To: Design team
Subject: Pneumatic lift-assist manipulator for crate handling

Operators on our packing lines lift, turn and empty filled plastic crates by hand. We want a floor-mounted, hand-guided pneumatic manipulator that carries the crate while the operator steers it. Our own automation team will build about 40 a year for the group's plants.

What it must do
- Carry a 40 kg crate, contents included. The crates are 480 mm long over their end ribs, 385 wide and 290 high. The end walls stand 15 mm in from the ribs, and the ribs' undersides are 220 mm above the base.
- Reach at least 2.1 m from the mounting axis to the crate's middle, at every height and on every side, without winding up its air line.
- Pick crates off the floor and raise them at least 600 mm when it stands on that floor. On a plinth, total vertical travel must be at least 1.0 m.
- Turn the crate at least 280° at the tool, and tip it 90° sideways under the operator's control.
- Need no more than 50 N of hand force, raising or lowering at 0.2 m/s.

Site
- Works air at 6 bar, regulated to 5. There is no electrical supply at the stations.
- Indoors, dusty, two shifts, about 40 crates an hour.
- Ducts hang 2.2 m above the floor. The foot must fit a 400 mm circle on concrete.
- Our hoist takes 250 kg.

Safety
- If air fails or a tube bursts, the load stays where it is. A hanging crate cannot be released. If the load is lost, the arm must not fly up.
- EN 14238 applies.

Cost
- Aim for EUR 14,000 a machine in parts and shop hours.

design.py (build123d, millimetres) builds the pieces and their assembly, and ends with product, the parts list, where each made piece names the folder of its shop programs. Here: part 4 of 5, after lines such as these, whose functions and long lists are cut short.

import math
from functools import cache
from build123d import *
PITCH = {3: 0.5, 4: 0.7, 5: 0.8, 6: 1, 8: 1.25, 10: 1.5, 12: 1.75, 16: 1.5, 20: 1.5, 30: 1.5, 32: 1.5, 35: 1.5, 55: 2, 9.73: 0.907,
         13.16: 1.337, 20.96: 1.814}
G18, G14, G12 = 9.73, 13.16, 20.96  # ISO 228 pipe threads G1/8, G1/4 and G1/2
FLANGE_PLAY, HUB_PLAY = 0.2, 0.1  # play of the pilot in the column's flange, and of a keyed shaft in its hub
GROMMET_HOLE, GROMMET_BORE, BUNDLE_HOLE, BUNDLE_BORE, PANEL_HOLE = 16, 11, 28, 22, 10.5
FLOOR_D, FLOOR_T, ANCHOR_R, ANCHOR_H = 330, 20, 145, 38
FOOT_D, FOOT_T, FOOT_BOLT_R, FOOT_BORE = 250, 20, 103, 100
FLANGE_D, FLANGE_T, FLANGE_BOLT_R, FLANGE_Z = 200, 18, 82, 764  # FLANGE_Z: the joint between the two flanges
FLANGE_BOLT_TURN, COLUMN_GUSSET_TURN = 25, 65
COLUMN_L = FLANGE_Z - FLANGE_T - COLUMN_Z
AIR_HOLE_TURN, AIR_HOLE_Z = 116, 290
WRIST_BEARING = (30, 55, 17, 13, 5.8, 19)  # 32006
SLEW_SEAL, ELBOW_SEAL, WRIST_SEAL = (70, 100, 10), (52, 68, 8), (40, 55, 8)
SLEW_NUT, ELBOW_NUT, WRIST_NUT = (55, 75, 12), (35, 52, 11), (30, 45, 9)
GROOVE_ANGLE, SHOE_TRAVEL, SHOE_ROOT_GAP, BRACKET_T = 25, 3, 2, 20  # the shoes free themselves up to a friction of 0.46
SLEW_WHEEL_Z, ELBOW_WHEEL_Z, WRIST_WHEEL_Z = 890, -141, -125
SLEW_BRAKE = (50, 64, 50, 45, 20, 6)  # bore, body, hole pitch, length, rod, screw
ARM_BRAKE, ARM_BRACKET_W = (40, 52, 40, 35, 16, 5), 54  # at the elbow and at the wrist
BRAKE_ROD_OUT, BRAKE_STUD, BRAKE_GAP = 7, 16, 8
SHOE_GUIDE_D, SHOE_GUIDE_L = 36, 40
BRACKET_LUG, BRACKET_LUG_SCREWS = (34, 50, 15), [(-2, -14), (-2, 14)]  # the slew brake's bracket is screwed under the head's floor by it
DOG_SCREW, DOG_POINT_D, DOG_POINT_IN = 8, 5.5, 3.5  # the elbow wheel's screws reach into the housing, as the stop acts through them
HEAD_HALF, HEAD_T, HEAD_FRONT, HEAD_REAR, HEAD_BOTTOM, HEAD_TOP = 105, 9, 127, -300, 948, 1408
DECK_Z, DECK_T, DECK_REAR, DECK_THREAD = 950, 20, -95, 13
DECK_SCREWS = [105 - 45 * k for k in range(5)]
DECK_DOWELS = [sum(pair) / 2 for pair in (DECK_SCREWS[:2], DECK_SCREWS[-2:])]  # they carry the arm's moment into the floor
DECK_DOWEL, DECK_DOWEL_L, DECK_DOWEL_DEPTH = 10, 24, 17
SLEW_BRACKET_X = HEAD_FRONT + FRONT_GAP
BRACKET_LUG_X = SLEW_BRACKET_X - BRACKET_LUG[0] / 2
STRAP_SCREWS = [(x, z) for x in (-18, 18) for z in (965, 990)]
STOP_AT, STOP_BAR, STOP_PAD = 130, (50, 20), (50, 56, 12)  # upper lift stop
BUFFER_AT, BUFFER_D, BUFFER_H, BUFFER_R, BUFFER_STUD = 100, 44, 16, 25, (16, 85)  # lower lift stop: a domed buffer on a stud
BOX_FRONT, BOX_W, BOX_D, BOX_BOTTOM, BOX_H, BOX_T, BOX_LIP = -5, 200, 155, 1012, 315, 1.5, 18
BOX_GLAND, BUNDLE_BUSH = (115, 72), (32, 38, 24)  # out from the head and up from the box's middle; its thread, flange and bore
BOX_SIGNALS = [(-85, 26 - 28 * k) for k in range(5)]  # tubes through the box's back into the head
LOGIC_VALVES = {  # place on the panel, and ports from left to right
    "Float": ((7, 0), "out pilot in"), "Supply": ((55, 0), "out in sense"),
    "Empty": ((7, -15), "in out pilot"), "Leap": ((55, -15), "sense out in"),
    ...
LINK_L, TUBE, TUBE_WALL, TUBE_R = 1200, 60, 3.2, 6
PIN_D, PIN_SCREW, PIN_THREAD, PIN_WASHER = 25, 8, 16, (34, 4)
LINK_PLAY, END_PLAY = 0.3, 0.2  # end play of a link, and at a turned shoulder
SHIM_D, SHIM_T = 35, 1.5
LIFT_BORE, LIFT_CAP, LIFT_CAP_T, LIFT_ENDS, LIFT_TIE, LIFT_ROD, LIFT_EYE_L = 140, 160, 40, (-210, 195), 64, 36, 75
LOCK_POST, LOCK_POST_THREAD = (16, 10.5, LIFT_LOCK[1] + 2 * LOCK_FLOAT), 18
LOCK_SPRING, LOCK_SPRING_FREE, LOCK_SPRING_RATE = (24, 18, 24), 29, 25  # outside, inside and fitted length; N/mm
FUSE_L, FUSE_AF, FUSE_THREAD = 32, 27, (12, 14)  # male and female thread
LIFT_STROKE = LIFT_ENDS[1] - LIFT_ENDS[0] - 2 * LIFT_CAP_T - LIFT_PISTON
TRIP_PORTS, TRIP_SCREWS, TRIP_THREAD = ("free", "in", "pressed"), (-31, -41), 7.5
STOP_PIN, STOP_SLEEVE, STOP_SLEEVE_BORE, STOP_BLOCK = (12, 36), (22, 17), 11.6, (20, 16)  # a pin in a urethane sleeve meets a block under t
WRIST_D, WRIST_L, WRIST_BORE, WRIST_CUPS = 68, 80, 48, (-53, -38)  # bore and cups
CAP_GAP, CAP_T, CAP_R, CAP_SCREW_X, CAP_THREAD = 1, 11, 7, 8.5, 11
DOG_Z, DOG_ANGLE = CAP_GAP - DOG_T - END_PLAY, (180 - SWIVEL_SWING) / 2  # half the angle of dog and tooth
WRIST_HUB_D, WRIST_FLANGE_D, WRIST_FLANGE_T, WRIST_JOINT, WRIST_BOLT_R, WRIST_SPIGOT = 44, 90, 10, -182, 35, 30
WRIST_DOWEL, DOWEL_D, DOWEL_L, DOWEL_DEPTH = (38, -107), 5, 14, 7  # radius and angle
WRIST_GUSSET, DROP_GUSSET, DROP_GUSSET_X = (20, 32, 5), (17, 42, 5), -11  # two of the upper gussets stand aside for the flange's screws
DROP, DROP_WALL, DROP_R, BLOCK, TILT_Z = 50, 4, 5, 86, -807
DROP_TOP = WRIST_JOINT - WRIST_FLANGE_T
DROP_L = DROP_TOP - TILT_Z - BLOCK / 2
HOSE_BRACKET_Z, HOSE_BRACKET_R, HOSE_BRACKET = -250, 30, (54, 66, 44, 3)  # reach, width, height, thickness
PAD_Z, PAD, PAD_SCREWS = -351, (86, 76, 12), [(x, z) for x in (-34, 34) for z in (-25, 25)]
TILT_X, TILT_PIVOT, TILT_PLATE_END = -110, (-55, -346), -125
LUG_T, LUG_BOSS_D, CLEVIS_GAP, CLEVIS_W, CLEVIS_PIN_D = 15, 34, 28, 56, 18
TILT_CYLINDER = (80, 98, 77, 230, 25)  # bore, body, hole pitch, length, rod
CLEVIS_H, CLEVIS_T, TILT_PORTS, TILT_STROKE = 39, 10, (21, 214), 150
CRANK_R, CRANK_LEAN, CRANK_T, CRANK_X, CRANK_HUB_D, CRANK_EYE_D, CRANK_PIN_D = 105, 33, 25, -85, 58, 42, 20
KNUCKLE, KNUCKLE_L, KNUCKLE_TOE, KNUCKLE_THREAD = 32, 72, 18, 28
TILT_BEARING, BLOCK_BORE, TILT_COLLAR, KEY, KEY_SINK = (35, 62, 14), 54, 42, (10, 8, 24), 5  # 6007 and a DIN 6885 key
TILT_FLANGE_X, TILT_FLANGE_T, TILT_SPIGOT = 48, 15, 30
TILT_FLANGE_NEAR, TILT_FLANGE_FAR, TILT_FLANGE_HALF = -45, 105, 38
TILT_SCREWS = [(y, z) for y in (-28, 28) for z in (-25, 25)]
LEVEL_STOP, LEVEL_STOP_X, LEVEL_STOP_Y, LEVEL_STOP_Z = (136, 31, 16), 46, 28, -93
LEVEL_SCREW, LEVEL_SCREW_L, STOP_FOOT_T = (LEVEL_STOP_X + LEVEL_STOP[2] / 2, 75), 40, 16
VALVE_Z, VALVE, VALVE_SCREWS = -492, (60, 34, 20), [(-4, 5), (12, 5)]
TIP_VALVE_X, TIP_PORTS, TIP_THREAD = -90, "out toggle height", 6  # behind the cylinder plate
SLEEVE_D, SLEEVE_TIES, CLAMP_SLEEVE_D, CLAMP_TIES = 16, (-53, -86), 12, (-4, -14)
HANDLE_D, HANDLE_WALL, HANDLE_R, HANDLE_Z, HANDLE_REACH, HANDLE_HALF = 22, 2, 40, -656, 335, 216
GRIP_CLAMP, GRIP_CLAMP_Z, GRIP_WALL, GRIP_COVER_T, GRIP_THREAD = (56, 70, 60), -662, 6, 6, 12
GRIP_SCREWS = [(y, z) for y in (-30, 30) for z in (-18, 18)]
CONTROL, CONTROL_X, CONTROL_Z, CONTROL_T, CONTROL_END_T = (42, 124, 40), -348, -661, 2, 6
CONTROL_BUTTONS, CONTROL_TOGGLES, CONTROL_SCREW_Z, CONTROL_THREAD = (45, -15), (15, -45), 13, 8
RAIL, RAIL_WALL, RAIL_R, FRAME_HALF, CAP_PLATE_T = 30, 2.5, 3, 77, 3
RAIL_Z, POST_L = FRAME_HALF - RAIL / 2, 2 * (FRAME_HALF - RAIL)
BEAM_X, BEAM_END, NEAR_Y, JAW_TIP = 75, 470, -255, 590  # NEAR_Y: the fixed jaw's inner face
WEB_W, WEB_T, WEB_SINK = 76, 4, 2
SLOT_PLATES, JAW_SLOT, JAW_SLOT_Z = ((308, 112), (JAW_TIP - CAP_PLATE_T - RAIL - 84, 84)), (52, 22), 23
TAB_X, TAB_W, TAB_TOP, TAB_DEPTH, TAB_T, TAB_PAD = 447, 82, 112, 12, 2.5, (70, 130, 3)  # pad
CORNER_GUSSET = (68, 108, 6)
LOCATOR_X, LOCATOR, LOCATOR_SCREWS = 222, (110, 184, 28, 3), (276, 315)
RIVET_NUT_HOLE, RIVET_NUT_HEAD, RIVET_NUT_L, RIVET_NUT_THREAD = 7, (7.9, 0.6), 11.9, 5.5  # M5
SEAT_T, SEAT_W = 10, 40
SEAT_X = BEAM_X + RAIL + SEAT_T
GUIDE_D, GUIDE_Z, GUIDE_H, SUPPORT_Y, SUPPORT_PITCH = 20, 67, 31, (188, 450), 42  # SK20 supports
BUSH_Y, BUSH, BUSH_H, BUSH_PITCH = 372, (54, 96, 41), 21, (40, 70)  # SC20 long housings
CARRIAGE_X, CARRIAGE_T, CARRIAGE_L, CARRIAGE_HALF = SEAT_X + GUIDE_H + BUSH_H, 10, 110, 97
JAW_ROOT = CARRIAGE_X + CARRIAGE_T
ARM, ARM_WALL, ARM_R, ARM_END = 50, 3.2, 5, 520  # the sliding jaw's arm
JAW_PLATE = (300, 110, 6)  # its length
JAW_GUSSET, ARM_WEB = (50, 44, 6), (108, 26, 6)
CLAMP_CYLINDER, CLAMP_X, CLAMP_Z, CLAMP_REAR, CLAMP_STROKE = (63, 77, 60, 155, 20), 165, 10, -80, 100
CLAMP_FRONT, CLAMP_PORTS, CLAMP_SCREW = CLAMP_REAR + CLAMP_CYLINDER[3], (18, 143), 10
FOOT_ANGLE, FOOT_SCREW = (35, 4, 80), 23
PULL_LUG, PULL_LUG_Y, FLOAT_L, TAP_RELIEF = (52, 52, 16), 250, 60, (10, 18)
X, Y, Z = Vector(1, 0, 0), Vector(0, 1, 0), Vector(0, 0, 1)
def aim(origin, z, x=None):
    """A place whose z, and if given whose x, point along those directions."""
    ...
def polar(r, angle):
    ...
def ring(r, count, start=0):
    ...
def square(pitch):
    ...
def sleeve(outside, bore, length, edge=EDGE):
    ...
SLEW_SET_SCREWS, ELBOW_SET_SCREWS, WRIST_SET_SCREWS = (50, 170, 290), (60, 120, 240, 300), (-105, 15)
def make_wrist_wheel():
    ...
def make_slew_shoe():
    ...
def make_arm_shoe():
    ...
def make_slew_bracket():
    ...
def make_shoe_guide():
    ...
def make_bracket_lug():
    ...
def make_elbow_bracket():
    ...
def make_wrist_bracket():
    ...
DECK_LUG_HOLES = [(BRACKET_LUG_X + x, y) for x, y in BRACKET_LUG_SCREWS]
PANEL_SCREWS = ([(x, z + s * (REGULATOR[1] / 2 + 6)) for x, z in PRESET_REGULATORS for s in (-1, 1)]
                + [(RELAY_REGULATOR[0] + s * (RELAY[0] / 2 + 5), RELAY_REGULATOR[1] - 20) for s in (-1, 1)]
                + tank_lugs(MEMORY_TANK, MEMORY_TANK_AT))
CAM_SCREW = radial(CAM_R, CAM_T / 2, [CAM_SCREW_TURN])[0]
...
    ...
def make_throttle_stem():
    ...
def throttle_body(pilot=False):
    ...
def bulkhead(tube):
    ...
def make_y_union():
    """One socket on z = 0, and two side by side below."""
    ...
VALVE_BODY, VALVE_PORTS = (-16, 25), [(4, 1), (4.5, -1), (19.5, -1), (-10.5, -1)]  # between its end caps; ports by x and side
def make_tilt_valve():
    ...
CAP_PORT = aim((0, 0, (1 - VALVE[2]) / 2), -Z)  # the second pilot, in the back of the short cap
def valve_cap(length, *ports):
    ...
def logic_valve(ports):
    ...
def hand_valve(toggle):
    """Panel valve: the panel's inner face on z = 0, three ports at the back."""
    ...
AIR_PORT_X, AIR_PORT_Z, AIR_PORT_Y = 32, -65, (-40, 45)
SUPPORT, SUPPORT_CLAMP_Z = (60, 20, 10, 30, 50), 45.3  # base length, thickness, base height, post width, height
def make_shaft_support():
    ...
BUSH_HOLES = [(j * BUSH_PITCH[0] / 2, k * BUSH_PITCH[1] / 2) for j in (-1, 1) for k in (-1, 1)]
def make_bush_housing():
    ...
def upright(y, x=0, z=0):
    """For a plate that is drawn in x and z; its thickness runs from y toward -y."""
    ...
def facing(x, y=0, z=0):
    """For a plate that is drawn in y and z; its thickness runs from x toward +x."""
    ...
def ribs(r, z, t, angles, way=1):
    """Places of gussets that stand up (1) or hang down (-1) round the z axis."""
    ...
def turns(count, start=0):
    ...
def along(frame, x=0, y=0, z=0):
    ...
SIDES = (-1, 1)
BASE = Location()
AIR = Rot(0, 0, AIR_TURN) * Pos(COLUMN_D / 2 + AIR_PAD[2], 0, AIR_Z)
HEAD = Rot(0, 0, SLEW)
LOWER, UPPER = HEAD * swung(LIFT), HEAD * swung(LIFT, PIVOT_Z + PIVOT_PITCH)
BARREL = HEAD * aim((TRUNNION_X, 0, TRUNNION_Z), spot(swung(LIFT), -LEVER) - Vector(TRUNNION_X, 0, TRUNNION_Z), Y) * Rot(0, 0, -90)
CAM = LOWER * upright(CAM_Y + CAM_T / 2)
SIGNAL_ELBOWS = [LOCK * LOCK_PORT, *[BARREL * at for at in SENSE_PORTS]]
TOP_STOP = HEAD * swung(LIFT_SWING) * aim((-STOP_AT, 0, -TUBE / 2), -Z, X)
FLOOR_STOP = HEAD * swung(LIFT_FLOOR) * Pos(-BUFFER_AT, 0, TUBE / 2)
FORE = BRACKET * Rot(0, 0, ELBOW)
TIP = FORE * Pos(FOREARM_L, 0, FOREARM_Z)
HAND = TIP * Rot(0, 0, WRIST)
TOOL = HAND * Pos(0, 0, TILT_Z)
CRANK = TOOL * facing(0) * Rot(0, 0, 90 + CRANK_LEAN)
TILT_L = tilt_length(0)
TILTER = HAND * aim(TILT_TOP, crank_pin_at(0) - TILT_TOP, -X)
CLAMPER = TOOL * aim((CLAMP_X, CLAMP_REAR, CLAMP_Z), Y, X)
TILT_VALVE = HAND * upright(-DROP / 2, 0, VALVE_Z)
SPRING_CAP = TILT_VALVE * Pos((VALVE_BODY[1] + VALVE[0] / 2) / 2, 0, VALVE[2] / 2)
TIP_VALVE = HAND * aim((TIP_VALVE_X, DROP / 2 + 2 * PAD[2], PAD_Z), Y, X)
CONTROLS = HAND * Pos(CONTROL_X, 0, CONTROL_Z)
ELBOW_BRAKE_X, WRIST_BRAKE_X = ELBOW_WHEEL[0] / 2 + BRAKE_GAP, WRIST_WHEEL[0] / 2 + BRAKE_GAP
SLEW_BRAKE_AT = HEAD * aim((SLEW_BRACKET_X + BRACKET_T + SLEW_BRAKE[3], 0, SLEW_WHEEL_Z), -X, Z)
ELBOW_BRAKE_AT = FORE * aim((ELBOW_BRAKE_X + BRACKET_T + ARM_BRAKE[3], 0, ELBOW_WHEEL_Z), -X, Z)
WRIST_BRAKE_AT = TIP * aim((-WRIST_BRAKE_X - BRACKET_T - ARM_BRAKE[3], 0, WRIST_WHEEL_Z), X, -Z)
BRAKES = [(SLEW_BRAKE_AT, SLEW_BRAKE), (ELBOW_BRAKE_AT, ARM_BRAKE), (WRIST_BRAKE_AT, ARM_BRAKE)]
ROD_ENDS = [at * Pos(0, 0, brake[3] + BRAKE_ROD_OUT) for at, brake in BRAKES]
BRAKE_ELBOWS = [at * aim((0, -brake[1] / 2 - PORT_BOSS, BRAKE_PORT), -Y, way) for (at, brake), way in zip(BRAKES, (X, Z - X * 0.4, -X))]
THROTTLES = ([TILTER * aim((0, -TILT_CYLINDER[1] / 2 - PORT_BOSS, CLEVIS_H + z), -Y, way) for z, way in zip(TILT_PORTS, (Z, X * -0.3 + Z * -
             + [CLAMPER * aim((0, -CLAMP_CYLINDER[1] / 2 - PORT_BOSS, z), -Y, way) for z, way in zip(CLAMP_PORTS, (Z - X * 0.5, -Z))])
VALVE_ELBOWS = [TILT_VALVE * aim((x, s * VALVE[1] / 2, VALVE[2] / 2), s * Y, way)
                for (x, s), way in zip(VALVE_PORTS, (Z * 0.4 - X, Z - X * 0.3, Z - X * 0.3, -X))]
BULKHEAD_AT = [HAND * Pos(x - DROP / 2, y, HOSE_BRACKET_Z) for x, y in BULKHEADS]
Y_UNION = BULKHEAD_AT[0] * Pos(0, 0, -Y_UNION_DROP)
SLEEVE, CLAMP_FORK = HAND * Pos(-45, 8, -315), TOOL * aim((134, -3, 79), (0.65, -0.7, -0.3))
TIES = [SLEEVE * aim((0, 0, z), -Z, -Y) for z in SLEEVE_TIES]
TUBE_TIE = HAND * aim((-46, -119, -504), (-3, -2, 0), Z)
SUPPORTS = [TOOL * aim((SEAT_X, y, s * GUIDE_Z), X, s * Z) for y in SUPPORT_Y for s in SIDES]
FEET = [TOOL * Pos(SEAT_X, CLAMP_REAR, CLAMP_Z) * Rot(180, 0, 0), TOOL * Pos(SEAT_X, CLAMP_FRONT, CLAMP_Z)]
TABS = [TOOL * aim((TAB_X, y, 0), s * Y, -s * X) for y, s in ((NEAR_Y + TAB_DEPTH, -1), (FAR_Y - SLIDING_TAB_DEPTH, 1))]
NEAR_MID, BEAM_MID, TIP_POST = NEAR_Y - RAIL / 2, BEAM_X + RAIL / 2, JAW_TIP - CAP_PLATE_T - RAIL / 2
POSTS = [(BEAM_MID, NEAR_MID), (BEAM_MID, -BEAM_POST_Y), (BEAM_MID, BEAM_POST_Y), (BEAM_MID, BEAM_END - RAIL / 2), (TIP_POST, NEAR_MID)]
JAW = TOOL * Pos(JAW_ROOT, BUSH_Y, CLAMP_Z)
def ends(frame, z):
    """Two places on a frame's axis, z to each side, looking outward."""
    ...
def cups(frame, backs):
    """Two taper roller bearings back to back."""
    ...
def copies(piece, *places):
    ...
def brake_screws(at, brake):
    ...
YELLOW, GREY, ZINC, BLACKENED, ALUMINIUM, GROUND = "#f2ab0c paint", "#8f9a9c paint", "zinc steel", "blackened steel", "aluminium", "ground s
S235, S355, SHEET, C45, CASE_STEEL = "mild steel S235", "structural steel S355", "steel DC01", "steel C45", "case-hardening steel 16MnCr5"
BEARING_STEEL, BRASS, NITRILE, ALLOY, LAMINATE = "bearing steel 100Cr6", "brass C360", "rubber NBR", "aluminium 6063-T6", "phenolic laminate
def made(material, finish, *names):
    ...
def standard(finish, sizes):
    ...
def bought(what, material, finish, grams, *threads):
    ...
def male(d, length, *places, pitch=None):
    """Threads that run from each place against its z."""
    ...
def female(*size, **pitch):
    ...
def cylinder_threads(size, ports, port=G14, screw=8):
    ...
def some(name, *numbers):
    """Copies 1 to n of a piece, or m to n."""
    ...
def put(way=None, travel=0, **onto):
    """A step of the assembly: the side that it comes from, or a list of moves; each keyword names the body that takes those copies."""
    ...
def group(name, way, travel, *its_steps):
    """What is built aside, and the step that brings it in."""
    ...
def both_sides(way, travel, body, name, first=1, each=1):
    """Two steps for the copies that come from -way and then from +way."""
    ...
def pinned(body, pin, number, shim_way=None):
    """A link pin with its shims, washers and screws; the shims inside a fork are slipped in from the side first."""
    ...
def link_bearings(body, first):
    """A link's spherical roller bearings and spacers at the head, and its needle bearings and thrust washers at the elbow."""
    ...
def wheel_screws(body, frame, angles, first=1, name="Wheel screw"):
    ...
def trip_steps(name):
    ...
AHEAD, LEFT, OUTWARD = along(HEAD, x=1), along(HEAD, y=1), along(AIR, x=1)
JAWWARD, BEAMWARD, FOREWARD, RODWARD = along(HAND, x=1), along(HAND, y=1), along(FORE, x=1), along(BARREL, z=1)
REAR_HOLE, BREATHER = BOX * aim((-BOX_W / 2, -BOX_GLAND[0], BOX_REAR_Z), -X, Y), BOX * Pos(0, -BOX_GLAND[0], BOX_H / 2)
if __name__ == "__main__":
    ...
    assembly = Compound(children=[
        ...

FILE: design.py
        *copies(bearing_cup(WRIST_BEARING), *cups(TIP, WRIST_CUPS)),  # Wrist cup
        *copies(bearing_cone(WRIST_BEARING), *cups(HAND, WRIST_CUPS)),  # Wrist cone
        TIP * Pos(0, 0, 0.5 - WRIST_L) * lip_seal(WRIST_SEAL),  # Wrist seal-1
        HAND * make_wrist_spindle(),  # Wrist spindle-1
        HAND * Pos(0, 0, WRIST_CUPS[1] + WRIST_BEARING[2]) * locknut(WRIST_NUT),  # Wrist nut-1
        HAND * Pos(0, 0, DOG_Z) * make_wrist_dog(),  # Wrist dog-1
        HAND * Pos(0, 0, CAP_GAP) * make_wrist_cap(),  # Wrist cap-1
        *copies(cap_screw(4, 20), *[HAND * Pos(s * CAP_SCREW_X, 0, CAP_GAP + CAP_T) for s in SIDES]),  # Cap screw
        HAND * Pos(0, 0, WRIST_WHEEL_Z) * make_wrist_wheel(),  # Wrist wheel-1
        HAND * Pos(0, 0, WRIST_JOINT) * make_wrist_flange(),  # Wrist flange-1
        *copies(make_wrist_gusset(), *[HAND * place for place in ribs(WRIST_HUB_D / 2, WRIST_JOINT + WRIST_FLANGE_T, WRIST_GUSSET[2], (60, 120, 240, 300))]),  # Wrist gusset
        *copies(cap_screw(8, 18), *[HAND * Pos(x, y, WRIST_JOINT + WRIST_FLANGE_T) for x, y in WRIST_BOLTS]),  # Wrist screw
        HAND * Pos(*polar(*WRIST_DOWEL), WRIST_JOINT + 1 - DOWEL_DEPTH) * round_bar(DOWEL_D, DOWEL_L),  # Wrist dowel-1
        # ---- brakes
        HEAD * facing(SLEW_BRACKET_X, 0, SLEW_WHEEL_Z) * make_slew_bracket(),  # Slew bracket-1
        HEAD * facing(SLEW_BRACKET_X - SHOE_GUIDE_L, 0, SLEW_WHEEL_Z) * make_shoe_guide(),  # Shoe guide-1
        HEAD * Pos(BRACKET_LUG_X, 0, DECK_Z - BRACKET_LUG[2]) * make_bracket_lug(),  # Bracket lug-1
        *copies(cap_screw(8, 30), *[HEAD * Pos(x, y, DECK_Z + DECK_T) for x, y in DECK_LUG_HOLES]),  # Lug screw
        FORE * facing(ELBOW_BRAKE_X, 0, ELBOW_WHEEL_Z) * make_elbow_bracket(),  # Elbow bracket-1
        TIP * facing(-WRIST_BRAKE_X - BRACKET_T, 0, WRIST_WHEEL_Z) * make_wrist_bracket(),  # Wrist bracket-1
        SLEW_BRAKE_AT * brake_cylinder(SLEW_BRAKE),  # Slew brake-1
        *copies(brake_cylinder(ARM_BRAKE), ELBOW_BRAKE_AT, WRIST_BRAKE_AT),  # Arm brake
        ROD_ENDS[0] * brake_piston(SLEW_BRAKE),  # Slew piston-1
        *copies(brake_piston(ARM_BRAKE), *ROD_ENDS[1:]),  # Arm piston
        ROD_ENDS[0] * make_slew_shoe(),  # Slew shoe-1
        *copies(make_arm_shoe(), *ROD_ENDS[1:]),  # Arm shoe
        *copies(cap_screw(6, 50), *brake_screws(*BRAKES[0])),  # Slew brake screw
        *copies(cap_screw(5, 40), *brake_screws(*BRAKES[1]), *brake_screws(*BRAKES[2])),  # Arm brake screw
        *copies(push_in_elbow(G18, 6), *BRAKE_ELBOWS, *VALVE_ELBOWS, *SIGNAL_ELBOWS),  # Small elbow
        # ---- drop tube
        HAND * Pos(0, 0, DROP_TOP) * make_drop_flange(),  # Drop flange-1
        HAND * Pos(0, 0, DROP_TOP) * make_drop_tube(),  # Drop tube-1
        *copies(make_drop_gusset(), *[HAND * Pos(k % 2 * DROP_GUSSET_X, 0) * at for k, at in enumerate(ribs(DROP / 2, DROP_TOP, DROP_GUSSET[2], turns(4), -1))],
                *[HAND * at for at in ribs(DROP / 2, DROP_TOP - DROP_L, DROP_GUSSET[2], turns(4))]),  # Drop gusset
        HAND * Pos(-DROP / 2, 0, HOSE_BRACKET_Z) * make_hose_bracket(),  # Hose bracket-1
        *copies(bulkhead(6), *BULKHEAD_AT[:4]),  # Bulkhead
        *copies(bulkhead(4), *BULKHEAD_AT[4:]),  # Signal bulkhead
        *copies(nut(12, 14, 4), *[at * aim((0, 0, -HOSE_BRACKET[3]), -Z, Y) for at in BULKHEAD_AT]),  # Bulkhead nut
        Y_UNION * make_y_union(),  # Y union-1
        HAND * upright(DROP / 2 + PAD[2], 0, PAD_Z) * make_cylinder_pad(),  # Cylinder pad-1
        TOOL * facing(0) * make_tilt_block(),  # Tilt block-1
        TOOL * upright(BLOCK / 2 + STOP_FOOT_T) * make_stop_foot(),  # Stop foot-1
        TOOL * facing(LEVEL_STOP_X, LEVEL_STOP_Y, LEVEL_STOP_Z + LEVEL_STOP[1] / 2) * make_level_stop(),  # Level stop-1
        TOOL * Pos(*LEVEL_SCREW, -TILT_FLANGE_HALF - 5.3) * hex_bolt(8, LEVEL_SCREW_L, 13, 5.3),  # Level screw-1
        TOOL * Pos(*LEVEL_SCREW, LEVEL_STOP_Z + LEVEL_STOP[1]) * nut(8, 13, 6.8),  # Level nut-1
        TILT_VALVE * make_tilt_valve(),  # Tilt valve-1
        TILT_VALVE * Pos((VALVE_BODY[0] - VALVE[0] / 2) / 2, 0, VALVE[2] / 2) * valve_cap(VALVE_BODY[0] + VALVE[0] / 2),  # Valve pilot cap-1
        SPRING_CAP * valve_cap(VALVE[0] / 2 - VALVE_BODY[1], CAP_PORT),  # Valve spring cap-1
        TIP_VALVE * logic_valve(TIP_PORTS),  # Tip valve-1
        *copies(cable_tie(3.6, SLEEVE_D, 6), *TIES),  # Sleeve tie
        TUBE_TIE * cable_tie(2.5, 6, 6),  # Tube tie-1
        *copies(cable_tie(2.5, CLAMP_SLEEVE_D), *[CLAMP_FORK * Pos(0, 0, z) for z in CLAMP_TIES]),  # Clamp tie
        # ---- tilt drive
        HAND * upright(DROP / 2 + 2 * PAD[2], 0, PAD_Z) * make_cylinder_plate(),  # Cylinder plate-1
        *copies(cap_screw(8, 20), *[HAND * aim((x, DROP / 2 + 2 * PAD[2], PAD_Z + z), Y) for x, z in PAD_SCREWS]),  # Plate screw
        HAND * facing(TILT_X - LUG_T / 2, *TILT_PIVOT) * make_cylinder_lug(),  # Cylinder lug-1
        HAND * facing(TILT_X - CLEVIS_GAP / 2 + 0.2, *TILT_PIVOT) * make_lug_boss(),  # Lug boss-1
        HAND * facing(TILT_X - 12.5, *TILT_PIVOT) * plain_ring(CLEVIS_PIN_D + 2, CLEVIS_PIN_D, 25),  # Lug bush-1
        TILTER * make_clevis(),  # Clevis-1
        TILTER * facing(0) * make_clevis_pin(),  # Clevis pin-1
        *copies(plain_ring(28, 9, 3), *ends(TILTER * facing(0), (CLEVIS_W + END_PLAY) / 2), CRANK * aim((CRANK_R, 0, TILT_X - KNUCKLE / 2 - END_PLAY), -Z)),  # Wide washer
        *copies(button_screw(8, 16), *ends(TILTER * facing(0), (CLEVIS_W + END_PLAY) / 2 + 3), CRANK * aim((CRANK_R, 0, TILT_X - KNUCKLE / 2 - END_PLAY - 3), -Z)),  # Washer screw
        TILTER * Pos(0, 0, CLEVIS_H) * compact_cylinder(*TILT_CYLINDER, (15, TILT_CYLINDER[3] - 13), TILT_PORTS, grooved=True),  # Tilt cylinder-1
        *copies(cap_screw(8, 25), *[TILTER * aim((x, y, CLEVIS_H - CLEVIS_T), -Z) for x, y in square(TILT_CYLINDER[2])]),  # Clevis screw
        TILTER * Pos(0, 0, TILT_L - KNUCKLE_L - 10) * piston_rod(TILT_CYLINDER[0], 50, TILT_CYLINDER[4], 185, 20, 34),  # Tilt rod-1
        TILTER * Pos(0, 0, TILT_L - KNUCKLE_L - 10) * nut(20, 27, 10),  # Tilt rod nut-1
        TILTER * Pos(0, 0, TILT_L) * Rot(180, 0, 0) * make_knuckle(),  # Knuckle-1
        TILTER * facing(-15, 0, TILT_L) * plain_ring(CRANK_PIN_D + 3, CRANK_PIN_D, 30),  # Knuckle bush-1
        *copies(make_throttle_stem(), *THROTTLES[:2]),  # Tilt check
        *copies(throttle_body(pilot=True), *THROTTLES[:2]),  # Tilt check body
        THROTTLES[2] * make_throttle_stem(),  # Throttle-1
        THROTTLES[2] * throttle_body(),  # Throttle body-1
        THROTTLES[3] * make_throttle_stem(),  # Grip check-1
        THROTTLES[3] * throttle_body(pilot=True),  # Grip check body-1
        *copies(sleeve(TILT_BEARING[1], 46.1, TILT_BEARING[2], 1), *ends(CRANK, BLOCK / 2 - TILT_BEARING[2])),  # Tilt outer ring
        *copies(sleeve(46, TILT_BEARING[0], TILT_BEARING[2], 1), *ends(CRANK, BLOCK / 2 - TILT_BEARING[2])),  # Tilt inner ring
        CRANK * Pos(0, 0, TILT_BEARING[2] - BLOCK / 2) * make_bearing_spacer(),  # Bearing spacer-1
        CRANK * make_tilt_shaft(),  # Tilt shaft-1
        TOOL * facing(TILT_FLANGE_X) * make_tilt_flange(),  # Tilt flange-1
        CRANK * Pos(0, 0, CRANK_X + CRANK_T) * make_crank_spacer(),  # Crank spacer-1
        CRANK * aim((TILT_BEARING[0] / 2 - KEY_SINK, 0, KEY_X), X, Z) * make_parallel_key(),  # Key-1
        CRANK * Pos(0, 0, CRANK_X) * make_crank(),  # Crank-1
        CRANK * Pos(0, (TILT_BEARING[0] - HUB_PLAY) / 2 + 12 - CRANK_HUB_D / 2, CRANK_X) * CRANK_SCREW * set_screw(6, 12),  # Crank screw-1
        CRANK * aim((CRANK_R, 0, CRANK_X), -Z) * make_crank_pin(),  # Crank pin-1
        # ---- handle
        HAND * Pos(0, 0, GRIP_CLAMP_Z) * make_handle_clamp(),  # Handle clamp-1
        HAND * facing(DROP / 2, 0, GRIP_CLAMP_Z) * make_clamp_cover(),  # Clamp cover-1
        *copies(cap_screw(5, 16), *[HAND * facing(DROP / 2 + GRIP_COVER_T, y, GRIP_CLAMP_Z + z) for y, z in GRIP_SCREWS]),  # Handle screw

        *copies(make_handle(), *[HAND * Pos(0, 0, HANDLE_Z) * Rot(a, 0, 0) for a in (180, 0)]),  # Handle
        CONTROLS * make_control_box(),  # Control box-1
        *copies(make_control_end(), CONTROLS * upright(CONTROL_END_T - CONTROL_HALF), CONTROLS * upright(CONTROL_HALF)),  # Control end
        CONTROLS * facing(CONTROL[0]) * make_control_cover(),  # Control cover-1
        *copies(button_screw(3, 8), *[CONTROLS * facing(CONTROL[0] + CONTROL_T, y, z) for y, z in CONTROL_SCREWS]),  # Control screw
        CONTROLS * facing(CONTROL[0] + CONTROL_T) * grommet(GROMMET_HOLE, GROMMET_BORE, CONTROL_T),  # Control grommet-1
        CONTROLS * aim((CONTROL_T, CONTROL_TOGGLES[0], 0), -X, Z) * hand_valve(True),  # Toggle valve-1
        CONTROLS * aim((CONTROL_T, CONTROL_TOGGLES[1], 0), -X, Z) * hand_valve(True),  # Tilt toggle-1
        *copies(hand_valve(False), *[CONTROLS * aim((CONTROL_T, y, 0), -X, Z) for y in CONTROL_BUTTONS]),  # Button valve
        *copies(nut(10, 13, 2.5), *[CONTROLS * aim((0, y, 0), -X, Z) for y in CONTROL_TOGGLES + CONTROL_BUTTONS], BREATHER * aim((0, 0, -BOX_T), -Z)),  # Valve nut
        # ---- clamp frame and jaws
        TOOL * facing(TILT_FLANGE_X + TILT_FLANGE_T) * make_beam_plate(),  # Beam plate-1
        *copies(cap_screw(10, 25), *[TOOL * facing(BEAM_X, y, z) for y, z in TILT_SCREWS]),  # Beam screw
        *copies(make_beam_rail(), *[TOOL * Pos(BEAM_MID, NEAR_Y - RAIL, s * RAIL_Z) * Rot(0, 0, 90) for s in SIDES]),  # Beam rail
        TOOL * Pos(BEAM_X, NEAR_MID, -RAIL_Z) * make_jaw_rail(),  # Jaw rail-1
        TOOL * Pos(BEAM_X, NEAR_MID, RAIL_Z) * make_jaw_top_rail(),  # Jaw top rail-1
        *copies(make_post(), *[TOOL * aim((x, y, -POST_L / 2), -Y, Z) for x, y in POSTS]),  # Post
        *copies(make_rail_cap(), *[TOOL * place for s in SIDES for place in (upright(BEAM_END + CAP_PLATE_T, BEAM_MID, s * RAIL_Z), facing(JAW_TIP - CAP_PLATE_T, NEAR_MID, s * RAIL_Z))]),  # Rail cap
        *copies(make_web(), TOOL * upright(NEAR_Y - WEB_SINK, BEAM_X + RAIL + WEB_W / 2), TOOL * facing(BEAM_X + RAIL - WEB_SINK - WEB_T, NEAR_Y + WEB_W / 2)),  # Web
        *copies(make_corner_gusset(), *[TOOL * Pos(BEAM_X + RAIL, NEAR_Y, z) for z in (-FRAME_HALF, FRAME_HALF - CORNER_GUSSET[2])]),  # Corner gusset
        TOOL * upright(NEAR_Y - WEB_SINK, SLOT_PLATES[0][0] + SLOT_PLATES[0][1] / 2) * make_wide_slotted_plate(),  # Wide slotted plate-1
        TOOL * upright(NEAR_Y - WEB_SINK, SLOT_PLATES[1][0] + SLOT_PLATES[1][1] / 2) * make_narrow_slotted_plate(),  # Narrow slotted plate-1
        TABS[0] * make_jaw_tab(),  # Jaw tab-1
        TABS[1] * make_sliding_tab(),  # Sliding tab-1
        *copies(make_tab_pad(), *[at * Pos(0, 0, -TAB_PAD[2]) for at in TABS]),  # Tab pad
        *copies(make_rivet_nut(), *[TOOL * Pos(x, NEAR_MID, FRAME_HALF) for x in LOCATOR_SCREWS]),  # Rivet nut
        TOOL * Pos(LOCATOR_X, NEAR_Y - RAIL, FRAME_HALF + RIVET_NUT_HEAD[1]) * make_locator(),  # Locator-1
        *copies(cap_screw(5, 16), *[TOOL * Pos(x, NEAR_MID, FRAME_HALF + RIVET_NUT_HEAD[1] + LOCATOR[3]) for x in LOCATOR_SCREWS]),  # Locator screw
        # ---- jaw guide and clamp cylinder
        *copies(make_guide_seat(), *[TOOL * facing(SEAT_X - SEAT_T, y) for y in SUPPORT_Y]),  # Guide seat
        *copies(make_foot_seat(), *[TOOL * facing(SEAT_X - SEAT_T, y) for y in (CLAMP_REAR - FOOT_SCREW, CLAMP_FRONT + FOOT_SCREW)]),  # Foot seat
        *copies(make_shaft_support(), *SUPPORTS),  # Shaft support
        *copies(cap_screw(6, 18), *[at * Pos(s * SUPPORT_PITCH / 2, 0, SUPPORT[2]) for at in SUPPORTS for s in SIDES]),  # Support screw
        *copies(cap_screw(5, 25), *[at * aim((SUPPORT[3] / 2, 0, SUPPORT_CLAMP_Z), X) for at in SUPPORTS]),  # Pinch screw
        *copies(round_bar(GUIDE_D, SUPPORT_Y[1] - SUPPORT_Y[0] + SUPPORT[1], 1), *[TOOL * aim((SEAT_X + GUIDE_H, SUPPORT_Y[0] - SUPPORT[1] / 2, s * GUIDE_Z), Y) for s in SIDES]),  # Guide shaft
        *copies(make_bush_housing(), *[TOOL * aim((CARRIAGE_X, BUSH_Y, s * GUIDE_Z), -X, Z) for s in SIDES]),  # Slide bush
        TOOL * facing(CARRIAGE_X) * make_carriage(),  # Carriage-1
        *copies(cap_screw(6, 20), *[TOOL * facing(JAW_ROOT, y, z) for y, z in BUSH_SCREWS]),  # Bush screw
        JAW * make_jaw_arm(),  # Jaw arm-1
        JAW * facing(ARM_END - JAW_ROOT) * make_arm_cap(),  # Arm cap-1
        JAW * upright(-ARM / 2, JAW_TIP - JAW_PLATE[0] / 2 - JAW_ROOT) * make_jaw_plate(),  # Jaw plate-1
        JAW * aim((0, -ARM / 2, ARM / 2 - ARM_R), -Z, X) * make_arm_web(),  # Arm web-1
        *copies(make_jaw_gusset(), *[JAW * aim((0, s * JAW_GUSSET[2] / 2, s * ARM / 2), -s * Y, X) for s in SIDES]),  # Jaw gusset
        TOOL * upright(PULL_LUG_Y + PULL_LUG[2], CLAMP_X, CLAMP_Z) * make_pull_lug(),  # Pull lug-1
        CLAMPER * compact_cylinder(*CLAMP_CYLINDER, (12, CLAMP_CYLINDER[3] - 11), CLAMP_PORTS, screw=CLAMP_SCREW),  # Clamp cylinder-1
        CLAMPER * Pos(0, 0, PULL_LUG_Y - FLOAT_L - 8 - CLAMP_REAR) * piston_rod(CLAMP_CYLINDER[0], 32, CLAMP_CYLINDER[4], 118, 16, 26),  # Clamp rod-1
        CLAMPER * Pos(0, 0, PULL_LUG_Y - FLOAT_L - 8 - CLAMP_REAR) * nut(16, 24, 8),  # Clamp rod nut-1
        CLAMPER * Pos(0, 0, PULL_LUG_Y - FLOAT_L - CLAMP_REAR) * make_floating_joint(),  # Floating joint-1
        *copies(make_cylinder_foot(), *FEET),  # Cylinder foot
        *copies(cap_screw(CLAMP_SCREW, 20), *[at * aim((CLAMP_X - CLAMP_CYLINDER[2] / 2 - SEAT_X, FOOT_ANGLE[1], s * CLAMP_CYLINDER[2] / 2), Y) for at in FEET for s in SIDES]),  # Cylinder screw
        *copies(cap_screw(8, 12), *[at * aim((FOOT_ANGLE[1], FOOT_SCREW, s * CLAMP_CYLINDER[2] / 2), X) for at in FEET for s in SIDES]),  # Seat screw
    ])

    TAPER = {size: f"taper roller bearing {size}" for size in (30211, 32909, 32006)}
    BRAKE_NAMES = [f"compact air cylinder {brake[0]} x {BRAKE_STROKE}, spring return, M8 rod stud" for brake in (SLEW_BRAKE, ARM_BRAKE)]
    LIFT_NAME = f"low-friction tie-rod air cylinder {LIFT_BORE} x {LIFT_STROKE}, seal friction 75 N at most, centre trunnion, upper cap tapped for a rod lock"
    TILT_NAME, CLAMP_NAME = f"compact air cylinder {TILT_CYLINDER[0]} x {TILT_STROKE}", f"compact air cylinder {CLAMP_CYLINDER[0]} x {CLAMP_STROKE}"
    THROTTLE_NAME, UNION_NAME = "meter-out throttle G1/4 to 6 mm tube", "rotary air union G1/4 to 10 mm tube"
    TRIP_NAME = "miniature 5/2 plunger valve, spring return, push-in ports for 4 mm tube"
    VALVE_NAME, TILT_BEARING_NAME = "5/3 double-piloted valve G1/8, spring-centred, exhaust centre", "ball bearing 6007-2RS C3"
    SPHERICAL_NAME = "spherical roller bearing 22205, 25 x 52 x 18, 49 kN"
    CHECK_NAME = "meter-out throttle with pilot-operated check valve G1/4 to 6 mm tube"
    TILT_CHECK_NAME = f"{CHECK_NAME}, with bleed screw"  # the jaws' check valve has none, as it would let a hanging crate go

    pieces = {
        **made(S235, YELLOW, "Floor plate", "Foot flange", "Column", "Foot gusset", "Column flange", "Flange gusset", "Air pad", "Housing flange",
               "Spindle plate", "Head side", "Head valve side", "Head front", "Stop bar", "Cover bar", "Slew bracket", "Shoe guide", "Lower link", "Upper link",
               "Link tail", "Lever cheek", "Elbow side", "Elbow front", "Elbow hood", "Elbow flange", "Forearm", "Forearm disc", "Forearm end",
               "Forearm gusset", "Elbow bracket", "Wrist bracket", "Wrist cap", "Wrist flange", "Wrist gusset", "Drop flange", "Drop tube", "Drop gusset",
               "Hose bracket", "Cylinder pad", "Tilt block", "Level stop", "Stop foot", "Handle clamp", "Clamp cover", "Handle", "Control end", "Beam plate",
               "Jaw tab", "Post", "Rail cap", "Web", "Corner gusset", "Wide slotted plate", "Narrow slotted plate", "Guide seat", "Foot seat", "Carriage",
               "Jaw arm", "Arm cap", "Arm web", "Jaw plate", "Jaw gusset", "Pull lug", "Sliding tab", "Buffer bar", "Bracket lug", "Valve pad"),
        **made(S355, YELLOW, "Slew housing", "Slew spindle", "Head boss", "Elbow boss", "Elbow housing", "Wrist housing", "Wrist spindle", "Beam rail",
               "Jaw rail", "Jaw top rail"),
        **made(SHEET, YELLOW, "Head cover", "Valve box", "Box top", "Box bottom", "Box door", "Control box", "Control cover"),
        **made(S235, "steel", "Head floor"),
        **made(S235, ZINC, "Tie bar", "Strap", "End washer", "Pin washer", "Pin spacer", "Valve panel", "Slew wheel", "Elbow wheel",
               "Wrist wheel", "Stop block", "Cylinder plate", "Cylinder lug", "Lug boss", "Tilt flange", "Bearing spacer", "Crank spacer", "Cylinder foot",
               "Height cam"),
        **made(S355, ZINC, "Tilt shaft", "Crank", "Knuckle", "Wrist dog", "Elbow washer"),
        **made(C45, YELLOW, "Elbow spindle"),
        **made(CASE_STEEL, GROUND, "Head pin", "Elbow pin", "Lever pin", "Clevis pin", "Crank pin"),
        **made(S235, GREY, "Locator"),
        **made(LAMINATE, "#6b4226 plastic", "Slew shoe", "Arm shoe"),
        **made(NITRILE, "black rubber", "Stop pad", "Tab pad"),
        **standard(BLACKENED, {
            "Foot bolt": "ISO4762 M12x35", "Housing bolt": "ISO4762 M12x35", "Air unit screw": "ISO4762 M6x12", "Wheel screw": "ISO4026 M6x8",
            "Spindle screw": "ISO4762 M10x35", "Floor screw": "ISO4762 M8x20", "Bar screw": "ISO7380 M6x20", "Cover screw": "ISO7380 M5x10",
            "Strap screw": "ISO4762 M8x25", "End screw": "ISO4762 M10x25", "Door screw": "ISO7380 M4x6", "Box screw": "ISO4762 M6x20",
            "Device screw": "ISO4762 M4x8", "Valve screw": "ISO7380 M4x25", "Pin screw": "ISO4762 M8x16", "Elbow screw": "ISO4762 M10x22",
            "Lug screw": "ISO4762 M8x30", "Forearm screw": "ISO4762 M10x20", "Wrist screw": "ISO4762 M8x18", "Slew brake screw": "ISO4762 M6x50",
            "Arm brake screw": "ISO4762 M5x40", "Plate screw": "ISO4762 M8x20", "Washer screw": "ISO7380 M8x16", "Handle screw": "ISO4762 M5x16",
            "Control screw": "ISO7380 M3x8", "Beam screw": "ISO4762 M10x25", "Locator screw": "ISO4762 M5x16", "Support screw": "ISO4762 M6x18",
            "Pinch screw": "ISO4762 M5x25", "Bush screw": "ISO4762 M6x20", "Cylinder screw": "ISO4762 M10x20", "Seat screw": "ISO4762 M8x12",
            "Lock screw": "ISO4762 M10x110", "Trip screw": "ISO7380 M4x16", "Cam screw": "ISO4026 M5x10"}),
        **standard(ZINC, {"Anchor washer": "ISO7089 M12", "Anchor nut": "ISO4032 M12", "Door nut": "CLINCH M4", "Level screw": f"ISO4017 M8x{LEVEL_SCREW_L}",
                          "Level nut": "ISO4032 M8", "Cap screw": "ISO4762 M4x20", "Clevis screw": "ISO4762 M8x25", "Crank screw": "ISO4026 M6x12"}),
        **standard(GROUND, {"Wrist dowel": f"ISO2338 {DOWEL_D}x{DOWEL_L}", "Floor dowel": f"ISO2338 {DECK_DOWEL}x{DECK_DOWEL_L}"}),
        # the anchors are bonded 120 deep in the concrete; only what stands above the floor is drawn
        "Anchor": bought("resin anchor stud M12 x 160, its part above the floor", C45, ZINC, 32, male(12, ANCHOR_H, Pos(0, 0, ANCHOR_H))),
        "Dog screw": bought("set screw with dog point ISO 4028 M8 x 16", "alloy steel 42CrMo4", BLACKENED, 4.4, male(DOG_SCREW, DOG_SCREW_THREAD)),
        "Stop pin": bought("hardened dowel pin ISO 8734 {} x {}".format(*STOP_PIN), BEARING_STEEL, GROUND, 32),
        "Stop sleeve": bought("urethane spring sleeve 22 x 17, tight on a 12 pin, 90 Shore A", "TPU", "black rubber", 5.5),
        "Floor buffer": bought("stopper bolt M16 x 1.5 x 85 with domed amber urethane head", C45, "#c8901c plastic", 175,
                               male(*BUFFER_STUD, Pos(0, 0, BUFFER_H + BUFFER_STUD[1]))),
        "Buffer nut": bought("thin lock nut M16 x 1.5", C45, ZINC, 18, female(BUFFER_STUD[0], 8, Pos(0, 0, 8))),
        "Rivet nut": bought("blind rivet nut M5, reduced head, sheet 0.5-3, steel", ZINC, ZINC, 1.64,
                            female(5, RIVET_NUT_THREAD, Pos(0, 0, RIVET_NUT_THREAD - RIVET_NUT_L))),
        # ---- bearings, seals and nuts
        "Slew cup": bought(TAPER[30211], BEARING_STEEL, GROUND, 230), "Slew cone": bought(TAPER[30211], BEARING_STEEL, GROUND, 470),
        "Elbow cup": bought(TAPER[32909], BEARING_STEEL, GROUND, 62), "Elbow cone": bought(TAPER[32909], BEARING_STEEL, GROUND, 125),
        "Wrist cup": bought(TAPER[32006], BEARING_STEEL, GROUND, 56), "Wrist cone": bought(TAPER[32006], BEARING_STEEL, GROUND, 114),
        **{f"{name} seal": bought("rotary shaft seal {} x {} x {}, type A".format(*size), NITRILE, "black rubber", grams)
           for name, size, grams in (("Slew", SLEW_SEAL, 55), ("Elbow", ELBOW_SEAL, 22), ("Wrist", WRIST_SEAL, 15))},
        # the nuts lock by their own spring ring, and are set from the spindle's end with a socket for slotted nuts
        **{f"{name} nut": bought(f"self-locking slotted bearing nut M{d} x {PITCH[d]}", C45, BLACKENED, grams, female(d, height, Pos(0, 0, height)))
           for name, (d, _, height), grams in (("Slew", SLEW_NUT, 170), ("Elbow", ELBOW_NUT, 80), ("Wrist", WRIST_NUT, 55))},
        "Grease nipple": bought("grease nipple DIN 71412 A M6", C45, ZINC, 3, male(6, 5)),
        # the link bearings, the bosses between them and the gaps at their covers are packed with lithium EP2 grease
        "Head outer ring": bought(SPHERICAL_NAME, BEARING_STEEL, GROUND, 74), "Head inner ring": bought(SPHERICAL_NAME, BEARING_STEEL, GROUND, 140),
        "Needle bearing": bought("full-complement drawn cup needle bearing HN2520", BEARING_STEEL, GROUND, 40),
        "Thrust washer": bought("PTFE-lined thrust washer 26 x 44 x 2", "phosphor bronze", "bronze", 15),
        "Shim pack": bought(f"shim washers DIN 988 {PIN_D} x {SHIM_D}, 0.1 to 1 thick, as a pack", "spring steel", "steel", 5.5),
        "Trunnion bush": bought("wrapped composite bush 30 x 34 x 15", "phosphor bronze", "bronze", 24),
        "Lug bush": bought("wrapped composite bush 18 x 20 x 25", "phosphor bronze", "bronze", 12),
        "Knuckle bush": bought("wrapped composite bush 20 x 23 x 30", "phosphor bronze", "bronze", 24),
        "Tilt outer ring": bought(TILT_BEARING_NAME, BEARING_STEEL, GROUND, 95), "Tilt inner ring": bought(TILT_BEARING_NAME, BEARING_STEEL, GROUND, 60),
        "Key": bought("square-ended parallel key DIN 6885 B 10 x 8, 24 long", C45, "steel", 15),
        "Wide washer": bought("thick washer 9 x 28 x 3", S235, ZINC, 13),
        "Guide shaft": bought("hardened and ground linear shaft 20 h6 x 282", "hardened shaft steel", "chrome", 695),
        "Shaft support": bought("shaft support SK20", ALLOY, ALUMINIUM, 70, female(5, SUPPORT[3] / 2 - 0.75, aim((-0.75, 0, SUPPORT_CLAMP_Z), X))),
        # the jaw's overhang puts 240 Nm on the two bushes, more than ball bushes bear; their friction leaves about 850 N at the pads
        "Slide bush": bought("long PTFE-lined plain bush 20 in housing SC20L", ALLOY, ALUMINIUM, 430,
                             female(6, 12, *[aim((x, y, 0), -Z) for x, y in BUSH_HOLES])),
        # ---- cylinders
        "Lift cylinder": bought(LIFT_NAME, ALLOY, YELLOW, 12500, female(10, 24, *ends(aim((0, 0, 0), Y), TRUNNION_END)),
                                female(G14, 10, LIFT_MOUTHS[0]), female(G12, FUSE_THREAD[1], LIFT_MOUTHS[1]), female(G18, 7.5, *SENSE_PORTS),
                                female(10, LOCK_POST_THREAD, *POST_HOLES)),
        "Lift lock": bought(f"spring-applied rod lock for a {LIFT_ROD} mm rod, 11.5 kN both ways, freed at 4 bar", ALLOY, YELLOW, 3300,
                            female(G18, 7.5, LOCK_PORT), female(4, TRIP_THREAD, *LOCK_VALVE_HOLES)),
        "Lock post": bought("steel spacer sleeve {} x {} x {}".format(*LOCK_POST), C45, ZINC, 81),
        "Lock spring": bought(f"compression spring, wire 3, outside {LOCK_SPRING[0]}, free length {LOCK_SPRING_FREE}, {LOCK_SPRING_RATE} N/mm, ends ground",
                              "spring steel", "steel", 20),
        "Lift rod": bought(LIFT_NAME, C45, "chrome", 5360, male(30, 40, Pos(0, 0, 40))),
        "Lift eye": bought("rod eye M30 x 1.5 with 25 mm bush", C45, ZINC, 1200, female(30, 45, aim((0, 0, -LIFT_EYE_L), -Z))),
        "Tilt cylinder": bought(TILT_NAME, ALLOY, ALUMINIUM, 2900, cylinder_threads(TILT_CYLINDER, TILT_PORTS)),
        "Tilt rod": bought(TILT_NAME, C45, "chrome", 1300, male(20, 34, Pos(0, 0, 34))),
        "Tilt rod nut": bought("rod nut M20 x 1.5", C45, ZINC, 25, female(20, 10, Pos(0, 0, 10))),
        "Clevis": bought(f"double clevis for a compact cylinder of {TILT_CYLINDER[0]}", ALLOY, ALUMINIUM, 360),
        "Clamp cylinder": bought(CLAMP_NAME, ALLOY, ALUMINIUM, 1150, cylinder_threads(CLAMP_CYLINDER, CLAMP_PORTS, screw=CLAMP_SCREW)),
        "Clamp rod": bought(CLAMP_NAME, C45, "chrome", 560, male(16, 26, Pos(0, 0, 26))),
        "Clamp rod nut": bought("rod nut M16 x 1.5", C45, ZINC, 18, female(16, 8, Pos(0, 0, 8))),
        "Floating joint": bought("floating joint M16 x 1.5", C45, BLACKENED, 410, female(16, 22, aim((0, 0, 0), -Z)),
                                 male(16, PULL_LUG[2], Pos(0, 0, FLOAT_END))),
        **{f"{name} brake": bought(what, ALLOY, ALUMINIUM, grams, cylinder_threads(brake, [BRAKE_PORT], G18, screw=0))
           for name, what, brake, grams in zip(("Slew", "Arm"), BRAKE_NAMES, (SLEW_BRAKE, ARM_BRAKE), (290, 160))},
        **{f"{name} piston": bought(what, C45, "chrome", grams, male(8, BRAKE_STUD, Pos(0, 0, BRAKE_STUD)))
           for name, what, grams in zip(("Slew", "Arm"), BRAKE_NAMES, (130, 70))},
        # ---- valves and fittings
        "Air unit": bought("lockable venting soft-start valve and filter regulator with gauge, G1/4, 10 bar", ALLOY, "light grey plastic", 620,
                           female(G14, 10, *[aim((AIR_PORT_X, y, AIR_PORT_Z), Y * y) for y in AIR_PORT_Y])),
        "Union rotor": bought(UNION_NAME, BRASS, "nickel", 55, male(G14, 9, Pos(0, 0, 9))), "Union stator": bought(UNION_NAME, ALLOY, ALUMINIUM, 70),
        "Reservoir": bought("air reservoir 0.3 l, 10 bar, with a check valve in its inlet and a drain cock", ALLOY, ALUMINIUM, 330),
        "Memory tank": bought("air volume 0.1 l, 10 bar, three push-in ports", ALLOY, ALUMINIUM, 120),
        "Balance regulator": bought("precision pressure regulator 0.1 to 8 bar", ALLOY, "light grey plastic", 140),
        "Relay regulator": bought("air-piloted precision relay regulator, relief 400 l/min at 0.05 bar, 12 mm ports", ALLOY, "light grey plastic", 340),
        "Manifold": bought("seven-port air manifold with push-in ports", ALLOY, ALUMINIUM, 120),
        **{f"{name} valve": bought(f"{what}, push-in ports", ALLOY, ALUMINIUM, 11 * len(LOGIC_VALVES[name][1].split())) for name, what in {
            "Float": "3/2 air-piloted valve, normally open, with off-delay", "Supply": "adjustable pressure sequence valve, normally closed",
            "Empty": "3/2 air-piloted valve, normally closed, exhaust plugged", "Leap": "3/2 low-pressure amplifier valve, normally open",
            "Shuttle": "shuttle valve", "Start": "3/2 self-holding valve, which drops out with its supply",
            "Landing": "adjustable pressure sequence valve, normally open", "Ready": "two-pressure (AND) valve",
            "Release": "3/2 time-delay valve, normally closed", "Load": "3/2 air-piloted valve, normally closed, with on-delay",
            "Relief": "adjustable relief valve", "Drive": "twin 3/2 valve with one air pilot, normally closed",
            "Brake": "5/2 air-piloted valve, spring return", "Mode": "5/2 air-piloted valve, self-holding while it has supply",
            "Clamp": "5/2 double-piloted valve with detent", "Memory": "5/3 air-piloted poppet valve, closed centre, with throttles",
            "Trim": "3/3 air-piloted poppet valve, closed centre, with fine throttles"}.items()},
        "Tip valve": bought("two-pressure (AND) valve with a 6 mm push-in outlet", ALLOY, ALUMINIUM, 33),
        "Trip valve": bought(TRIP_NAME, ALLOY, ALUMINIUM, 16), "Trip plunger": bought(TRIP_NAME, "stainless steel 303", "steel", 3),
        "Tilt valve": bought(VALVE_NAME, ALLOY, ALUMINIUM, 65, female(G18, 7.5, *[aim((x, s * VALVE[1] / 2, VALVE[2] / 2), s * Y) for x, s in VALVE_PORTS])),
        "Valve pilot cap": bought(VALVE_NAME, "PBT-GF30", "black plastic", 12), "Valve spring cap": bought(VALVE_NAME, "PBT-GF30", "black plastic", 5),
        "Toggle valve": bought("3/2 toggle valve with detent for a 10.5 mm panel hole", BRASS, "nickel", 30, male(10, 7, Pos(0, 0, 7), pitch=0.75)),
        "Tilt toggle": bought("5/3 toggle valve, spring-centred, exhaust centre, for a 10.5 mm panel hole", BRASS, "nickel", 30,
                              male(10, 7, Pos(0, 0, 7), pitch=0.75)),
        "Button valve": bought("3/2 push-button valve for a 10.5 mm panel hole", BRASS, "nickel", 28, male(10, 7, Pos(0, 0, 7), pitch=0.75)),
        "Valve nut": bought("panel nut M10 x 0.75", BRASS, "nickel", 1.4, female(10, 2.5, Pos(0, 0, 2.5), pitch=0.75)),
        "Holding valve": bought("full-bore 3/2 air-piloted poppet valve, spring return, G1/2 to 12 and 8 mm tube", ALLOY, ALUMINIUM, 170,
                                male(G12, FUSE_THREAD[0])),
        "Air fuse": bought("air fuse G1/2, shuts tight at 500 l/min outward", ALLOY, ALUMINIUM, 50, male(G12, FUSE_THREAD[0]),
                           female(G12, FUSE_THREAD[1], Pos(0, 0, FUSE_L))),
        "Box breather": bought("sintered breather M10 x 0.75", BRASS, "nickel", 7, male(10, FITTING_THREAD, pitch=0.75)),
        "Silencer": bought("throttle silencer G1/4", "sintered bronze", "bronze", 15, male(G14, FITTING_THREAD)),
        "Main fitting": bought("push-in fitting G1/4 to 10 mm tube", BRASS, "nickel", 20, male(G14, FITTING_THREAD)),
        "Main elbow": bought("push-in elbow G1/4 to 10 mm tube", BRASS, "black plastic", 24, male(G14, FITTING_THREAD)),
        "Small elbow": bought("push-in elbow G1/8 to 6 mm tube", BRASS, "black plastic", 10, male(G18, FITTING_THREAD)),
        "Throttle": bought(THROTTLE_NAME, BRASS, "nickel", 30, male(G14, FITTING_THREAD)),
        "Throttle body": bought(THROTTLE_NAME, "PBT-GF30", "black plastic", 6),
        "Grip check": bought(CHECK_NAME, BRASS, "nickel", 42, male(G14, FITTING_THREAD)),
        "Grip check body": bought(CHECK_NAME, "PBT-GF30", "black plastic", 8),
        "Tilt check": bought(TILT_CHECK_NAME, BRASS, "nickel", 44, male(G14, FITTING_THREAD)),
        "Tilt check body": bought(TILT_CHECK_NAME, "PBT-GF30", "black plastic", 8),
        "Bulkhead": bought("push-in bulkhead union for 6 mm tube", BRASS, "nickel", 16, male(12, 18, pitch=1)),
        "Signal bulkhead": bought("push-in bulkhead union for 4 mm tube", BRASS, "nickel", 18, male(12, 18, pitch=1)),
        "Bulkhead nut": bought("panel nut M12 x 1", BRASS, "nickel", 2, female(12, 4, Pos(0, 0, 4), pitch=1)),
        "Y union": bought("push-in Y union for 6 mm tube", "PBT-GF30", "black plastic", 6),
        "Panel spacer": bought("spacer 12 x 6.4 x 8", ALLOY, ALUMINIUM, 2),
        "Bundle bush": bought("conduit bush M32 x 1.5", BRASS, "nickel", 40, male(BUNDLE_BUSH[0], 8)),
        "Bush nut": bought("gland lock nut M32 x 1.5", BRASS, "nickel", 9, female(BUNDLE_BUSH[0], 4, Pos(0, 0, 4))),
        **{f"{name} tie": bought(f"cable tie {size}, nylon", "PA6", "black plastic", 0.4)
           for name, size in (("Sleeve", "3.6 x 140"), ("Tube", "2.5 x 100"), ("Clamp", "2.5 x 160"))},
        "Bundle grommet": bought("rubber grommet for a 28 mm hole", NITRILE, "black rubber", 3),
        "Box grommet": bought("push-in rubber grommet for a 16 mm hole in 1.5 mm sheet", NITRILE, "black rubber", 1),
        "Column grommet": bought("push-in rubber grommet for a 16 mm hole in a 5 mm wall", NITRILE, "black rubber", 1.5),
        "Panel grommet": bought("push-in rubber grommet for a 16 mm hole in 3 mm sheet", NITRILE, "black rubber", 1),
        "Slot grommet": bought("oval push-in rubber grommet for a 70 x 30 mm slot", NITRILE, "black rubber", 4),
        "Control grommet": bought("rubber grommet for a 16 mm hole in 2 mm sheet", NITRILE, "black rubber", 1),
    }
    pieces["Level stop"]["threads"] = female(8, LEVEL_STOP[1], LEVEL_HOLE) + female(4, TRIP_THREAD, *LEVEL_VALVE_HOLES)
    pieces["Buffer bar"]["threads"] = female(BUFFER_STUD[0], STOP_BAR[1], Pos(0, 0, STOP_BAR[1]))

    # Screws go in with medium-strength threadlocker; the level screw and the floor buffer have lock nuts instead.
    # At each swivel the seal is slipped onto the spindle and one cone is pressed against its shoulder; the spindle goes in, a split ring drives the seal
    # home, and the other cone slides on under the nut. The slew unit is built and set on the bench, and its tube is plugged in, before it goes on the column.
    # The head is welded up on its floor, whose screws draw the sides against it and against the front plate and the bars. The dowel holes are then drilled
    # and reamed through side and floor together, and the pin holes bored in line.
    order = [
        put(base="Floor plate-1"),
        put(Z, 50, base=some("Anchor", 8)), put(Z, 40, base=some("Anchor washer", 8)), put(Z, 40, base=some("Anchor nut", 8)),
        *group("pedestal", Z, 60,
               put(base="Foot flange-1"), put(Z, 20, base="Column-1"),
               put(Z, COLUMN_L, base=some("Foot gusset", 4) + some("Flange gusset", 4)),
               put(Z, 20, base="Column flange-1"), put(OUTWARD, 80, base="Air pad-1"),
               *group("slew unit", Z, 130,
                      put(base="Slew housing-1"), put(-Z, 80, base="Housing flange-1"), put(Z, 150, base=some("Flange gusset", 5, 10)),
                      put(-Z, 40, base="Slew cup-1"), put(Z, 50, base="Slew cup-2"), put(OUTWARD, 50, base="Grease nipple-1"),
                      put(Z, 50, base="Slew wheel-1"), *wheel_screws("base", BASE, SLEW_SET_SCREWS),
                      *group("slew spindle", Z, 230,
                             put(head="Slew spindle-1"), put(Z, 40, head="Spindle plate-1"),
                             *group("head frame", Z, 20,
                                    put(head="Head floor-1"), put(LEFT, 20, head="Head side-1"),
                                    put(-LEFT, 2 * HEAD_HALF, head=["Head front-1", "Stop bar-1", "Buffer bar-1"]),
                                    *group("valve side", -LEFT, 60, put(head="Head valve side-1"), put(LEFT, 20, head="Valve pad-1")),
                                    *both_sides(LEFT, 30, "head", "Floor screw", each=len(DECK_SCREWS)),
                                    *both_sides(LEFT, 30, "head", "Floor dowel", each=len(DECK_DOWELS)),
                                    put([along(TOP_STOP, z=-1) * 10, AHEAD * -300], head="Stop pad-1"),
                                    put([along(FLOOR_STOP, z=-1) * 90, AHEAD * -300], floor_stop="Floor buffer-1"),
                                    put(along(FLOOR_STOP, z=1), 80, floor_stop="Buffer nut-1"), *trip_steps("height")),
                             put(-Z, 260, head=some("Spindle screw", 6)), put(Z, 30, head="Main fitting-2"),
                             put(-Z, 220, base="Slew seal-1"), put(-Z, 200, head="Slew cone-2")),
                      put(-Z, 50, head="Slew cone-1"), put(-Z, 30, head="Slew nut-1"), put(-Z, 20, head="Union rotor-1", base="Union stator-1")),
               *[put([Z * 40, Vector(out)], base=bolt) for bolt, out in zip(some("Housing bolt", 6), ring(FLANGE_BOLT_R, 6, FLANGE_BOLT_TURN))]),
        *[put([Z * 60, Vector(out)], base=bolt) for bolt, out in zip(some("Foot bolt", 4), ring(FOOT_BOLT_R, 4, 45))],
        # ---- head, links and lift cylinder
        *group("slew bracket", AHEAD, 60, put(head="Slew bracket-1"), put(-AHEAD, 30, head=["Shoe guide-1", "Bracket lug-1"])),
        put(Z, 460, head=some("Lug screw", 2)),

        *group("lower link", along(LOWER, x=-1), LINK_L + 400,
               put(lower_link="Lower link-1"), put(along(LOWER, x=-1), 40, lower_link="Head boss-1"), put(along(LOWER, x=1), 40, lower_link="Elbow boss-1"),
               put(along(LOWER, x=-1), 40, lower_link="Link tail-1"), *both_sides(LEFT, 60, "lower_link", "Lever cheek"), *link_bearings("lower_link", 1),
               put(-LEFT, 50, lower_link="Height cam-1"), put(along(CAM * CAM_SCREW, z=1), 20, lower_link="Cam screw-1"),
               put(along(LOWER, z=-1), 20, lower_link=some("Slot grommet", 2)), put(along(BARREL, z=-1), 80, lift_rod="Lift eye-1"),
               *pinned("lower_link", "Lever pin-1", 4)),
        *pinned("head", "Head pin-1", 0, Z * 220),
        *group("upper link", along(UPPER, x=1), 160,
               put(upper_link="Upper link-1"), put(along(UPPER, x=-1), 40, upper_link="Head boss-2"), put(along(UPPER, x=1), 40, upper_link="Elbow boss-2"),
               *link_bearings("upper_link", 3)),
        *pinned("head", "Head pin-2", 1, Z * 120),
        *group("lift cylinder", [along(BARREL, z=-1) * 240, AHEAD * -300], 0,
               put(lift_barrel="Lift cylinder-1", lift_rod="Lift rod-1"), put(RODWARD, 30, lift_barrel=some("Lock post", 2)),
               put(RODWARD, 80, lift_barrel=some("Lock spring", 2)), put(RODWARD, LIFT_STROKE, lift_lock="Lift lock-1"),
               put(RODWARD, 40, lift_barrel=some("Lock spring", 3, 4)), put(RODWARD, 20, lift_barrel=some("End washer", 4, 5)),
               put(RODWARD, 120, lift_barrel=some("Lock screw", 2)), *trip_steps("heavy"), *trip_steps("light"),
               put(along(BARREL, x=-1), 50, lift_barrel=["Air fuse-1", "Silencer-1", *some("Small elbow", 9, 10)], lift_lock="Small elbow-8"),
               put(along(BARREL, x=-1), 30, lift_barrel="Holding valve-1")),
        *[step for k, s in enumerate(SIDES) for step in group(f"strap {k + 1}", s * LEFT, 30, put(head=f"Strap-{k + 1}"),
                                                              put(s * LEFT, 20, head=f"Trunnion bush-{k + 1}"))],
        *both_sides(LEFT, 40, "head", "Strap screw", each=len(STRAP_SCREWS)), *both_sides(LEFT, 20, "lift_barrel", "End washer"),
        *both_sides(LEFT, 40, "lift_barrel", "End screw"),
        put(Z, 70, head="Tie bar-1"), put(-AHEAD, 40, head=some("Cover bar", 2)), *both_sides(LEFT, 30, "head", "Bar screw", each=3),
        put(-AHEAD, 260, head="Head cover-1"), put(-AHEAD, 20, head=some("Cover screw", 4)),
        # ---- air unit and valve box
        *group("air unit", OUTWARD, 100, put(base="Air unit-1"), put(along(AIR, y=-1), 20, base="Main fitting-1"),
               put(along(AIR, y=1), 20, base="Main elbow-1")),
        put(OUTWARD, 100, base=some("Air unit screw", 2)), put(Vector(polar(1, AIR_HOLE_TURN)), 80, base="Column grommet-1"),
        *group("valve box", -LEFT, 40,
               put(head="Valve box-1"), put(LEFT, 10, head=some("Door nut", 4)), put(Z, 20, head="Box top-1"), put(-Z, 20, head="Box bottom-1"),
               put(AHEAD, 20, head="Bundle bush-1"), put([AHEAD * -80, LEFT * -80], head="Bush nut-1"),
               put(Z, 20, head="Box breather-1"), put([Z * -20, LEFT * -80], head="Valve nut-5"),
               put(-Z, 20, head=["Bundle grommet-1", "Box grommet-1"]), put(-AHEAD, 20, head="Bundle grommet-2"),
               put(LEFT, 20, head=some("Box grommet", 2, 2 + len(BOX_SIGNALS)))),
        put(-LEFT, 20, head="Reservoir-1"), put(-LEFT, 80, head=some("Device screw", len(PANEL_SCREWS) + 1, len(PANEL_SCREWS) + 2)),
        put(-LEFT, BOX_D, head=some("Panel spacer", 4)),
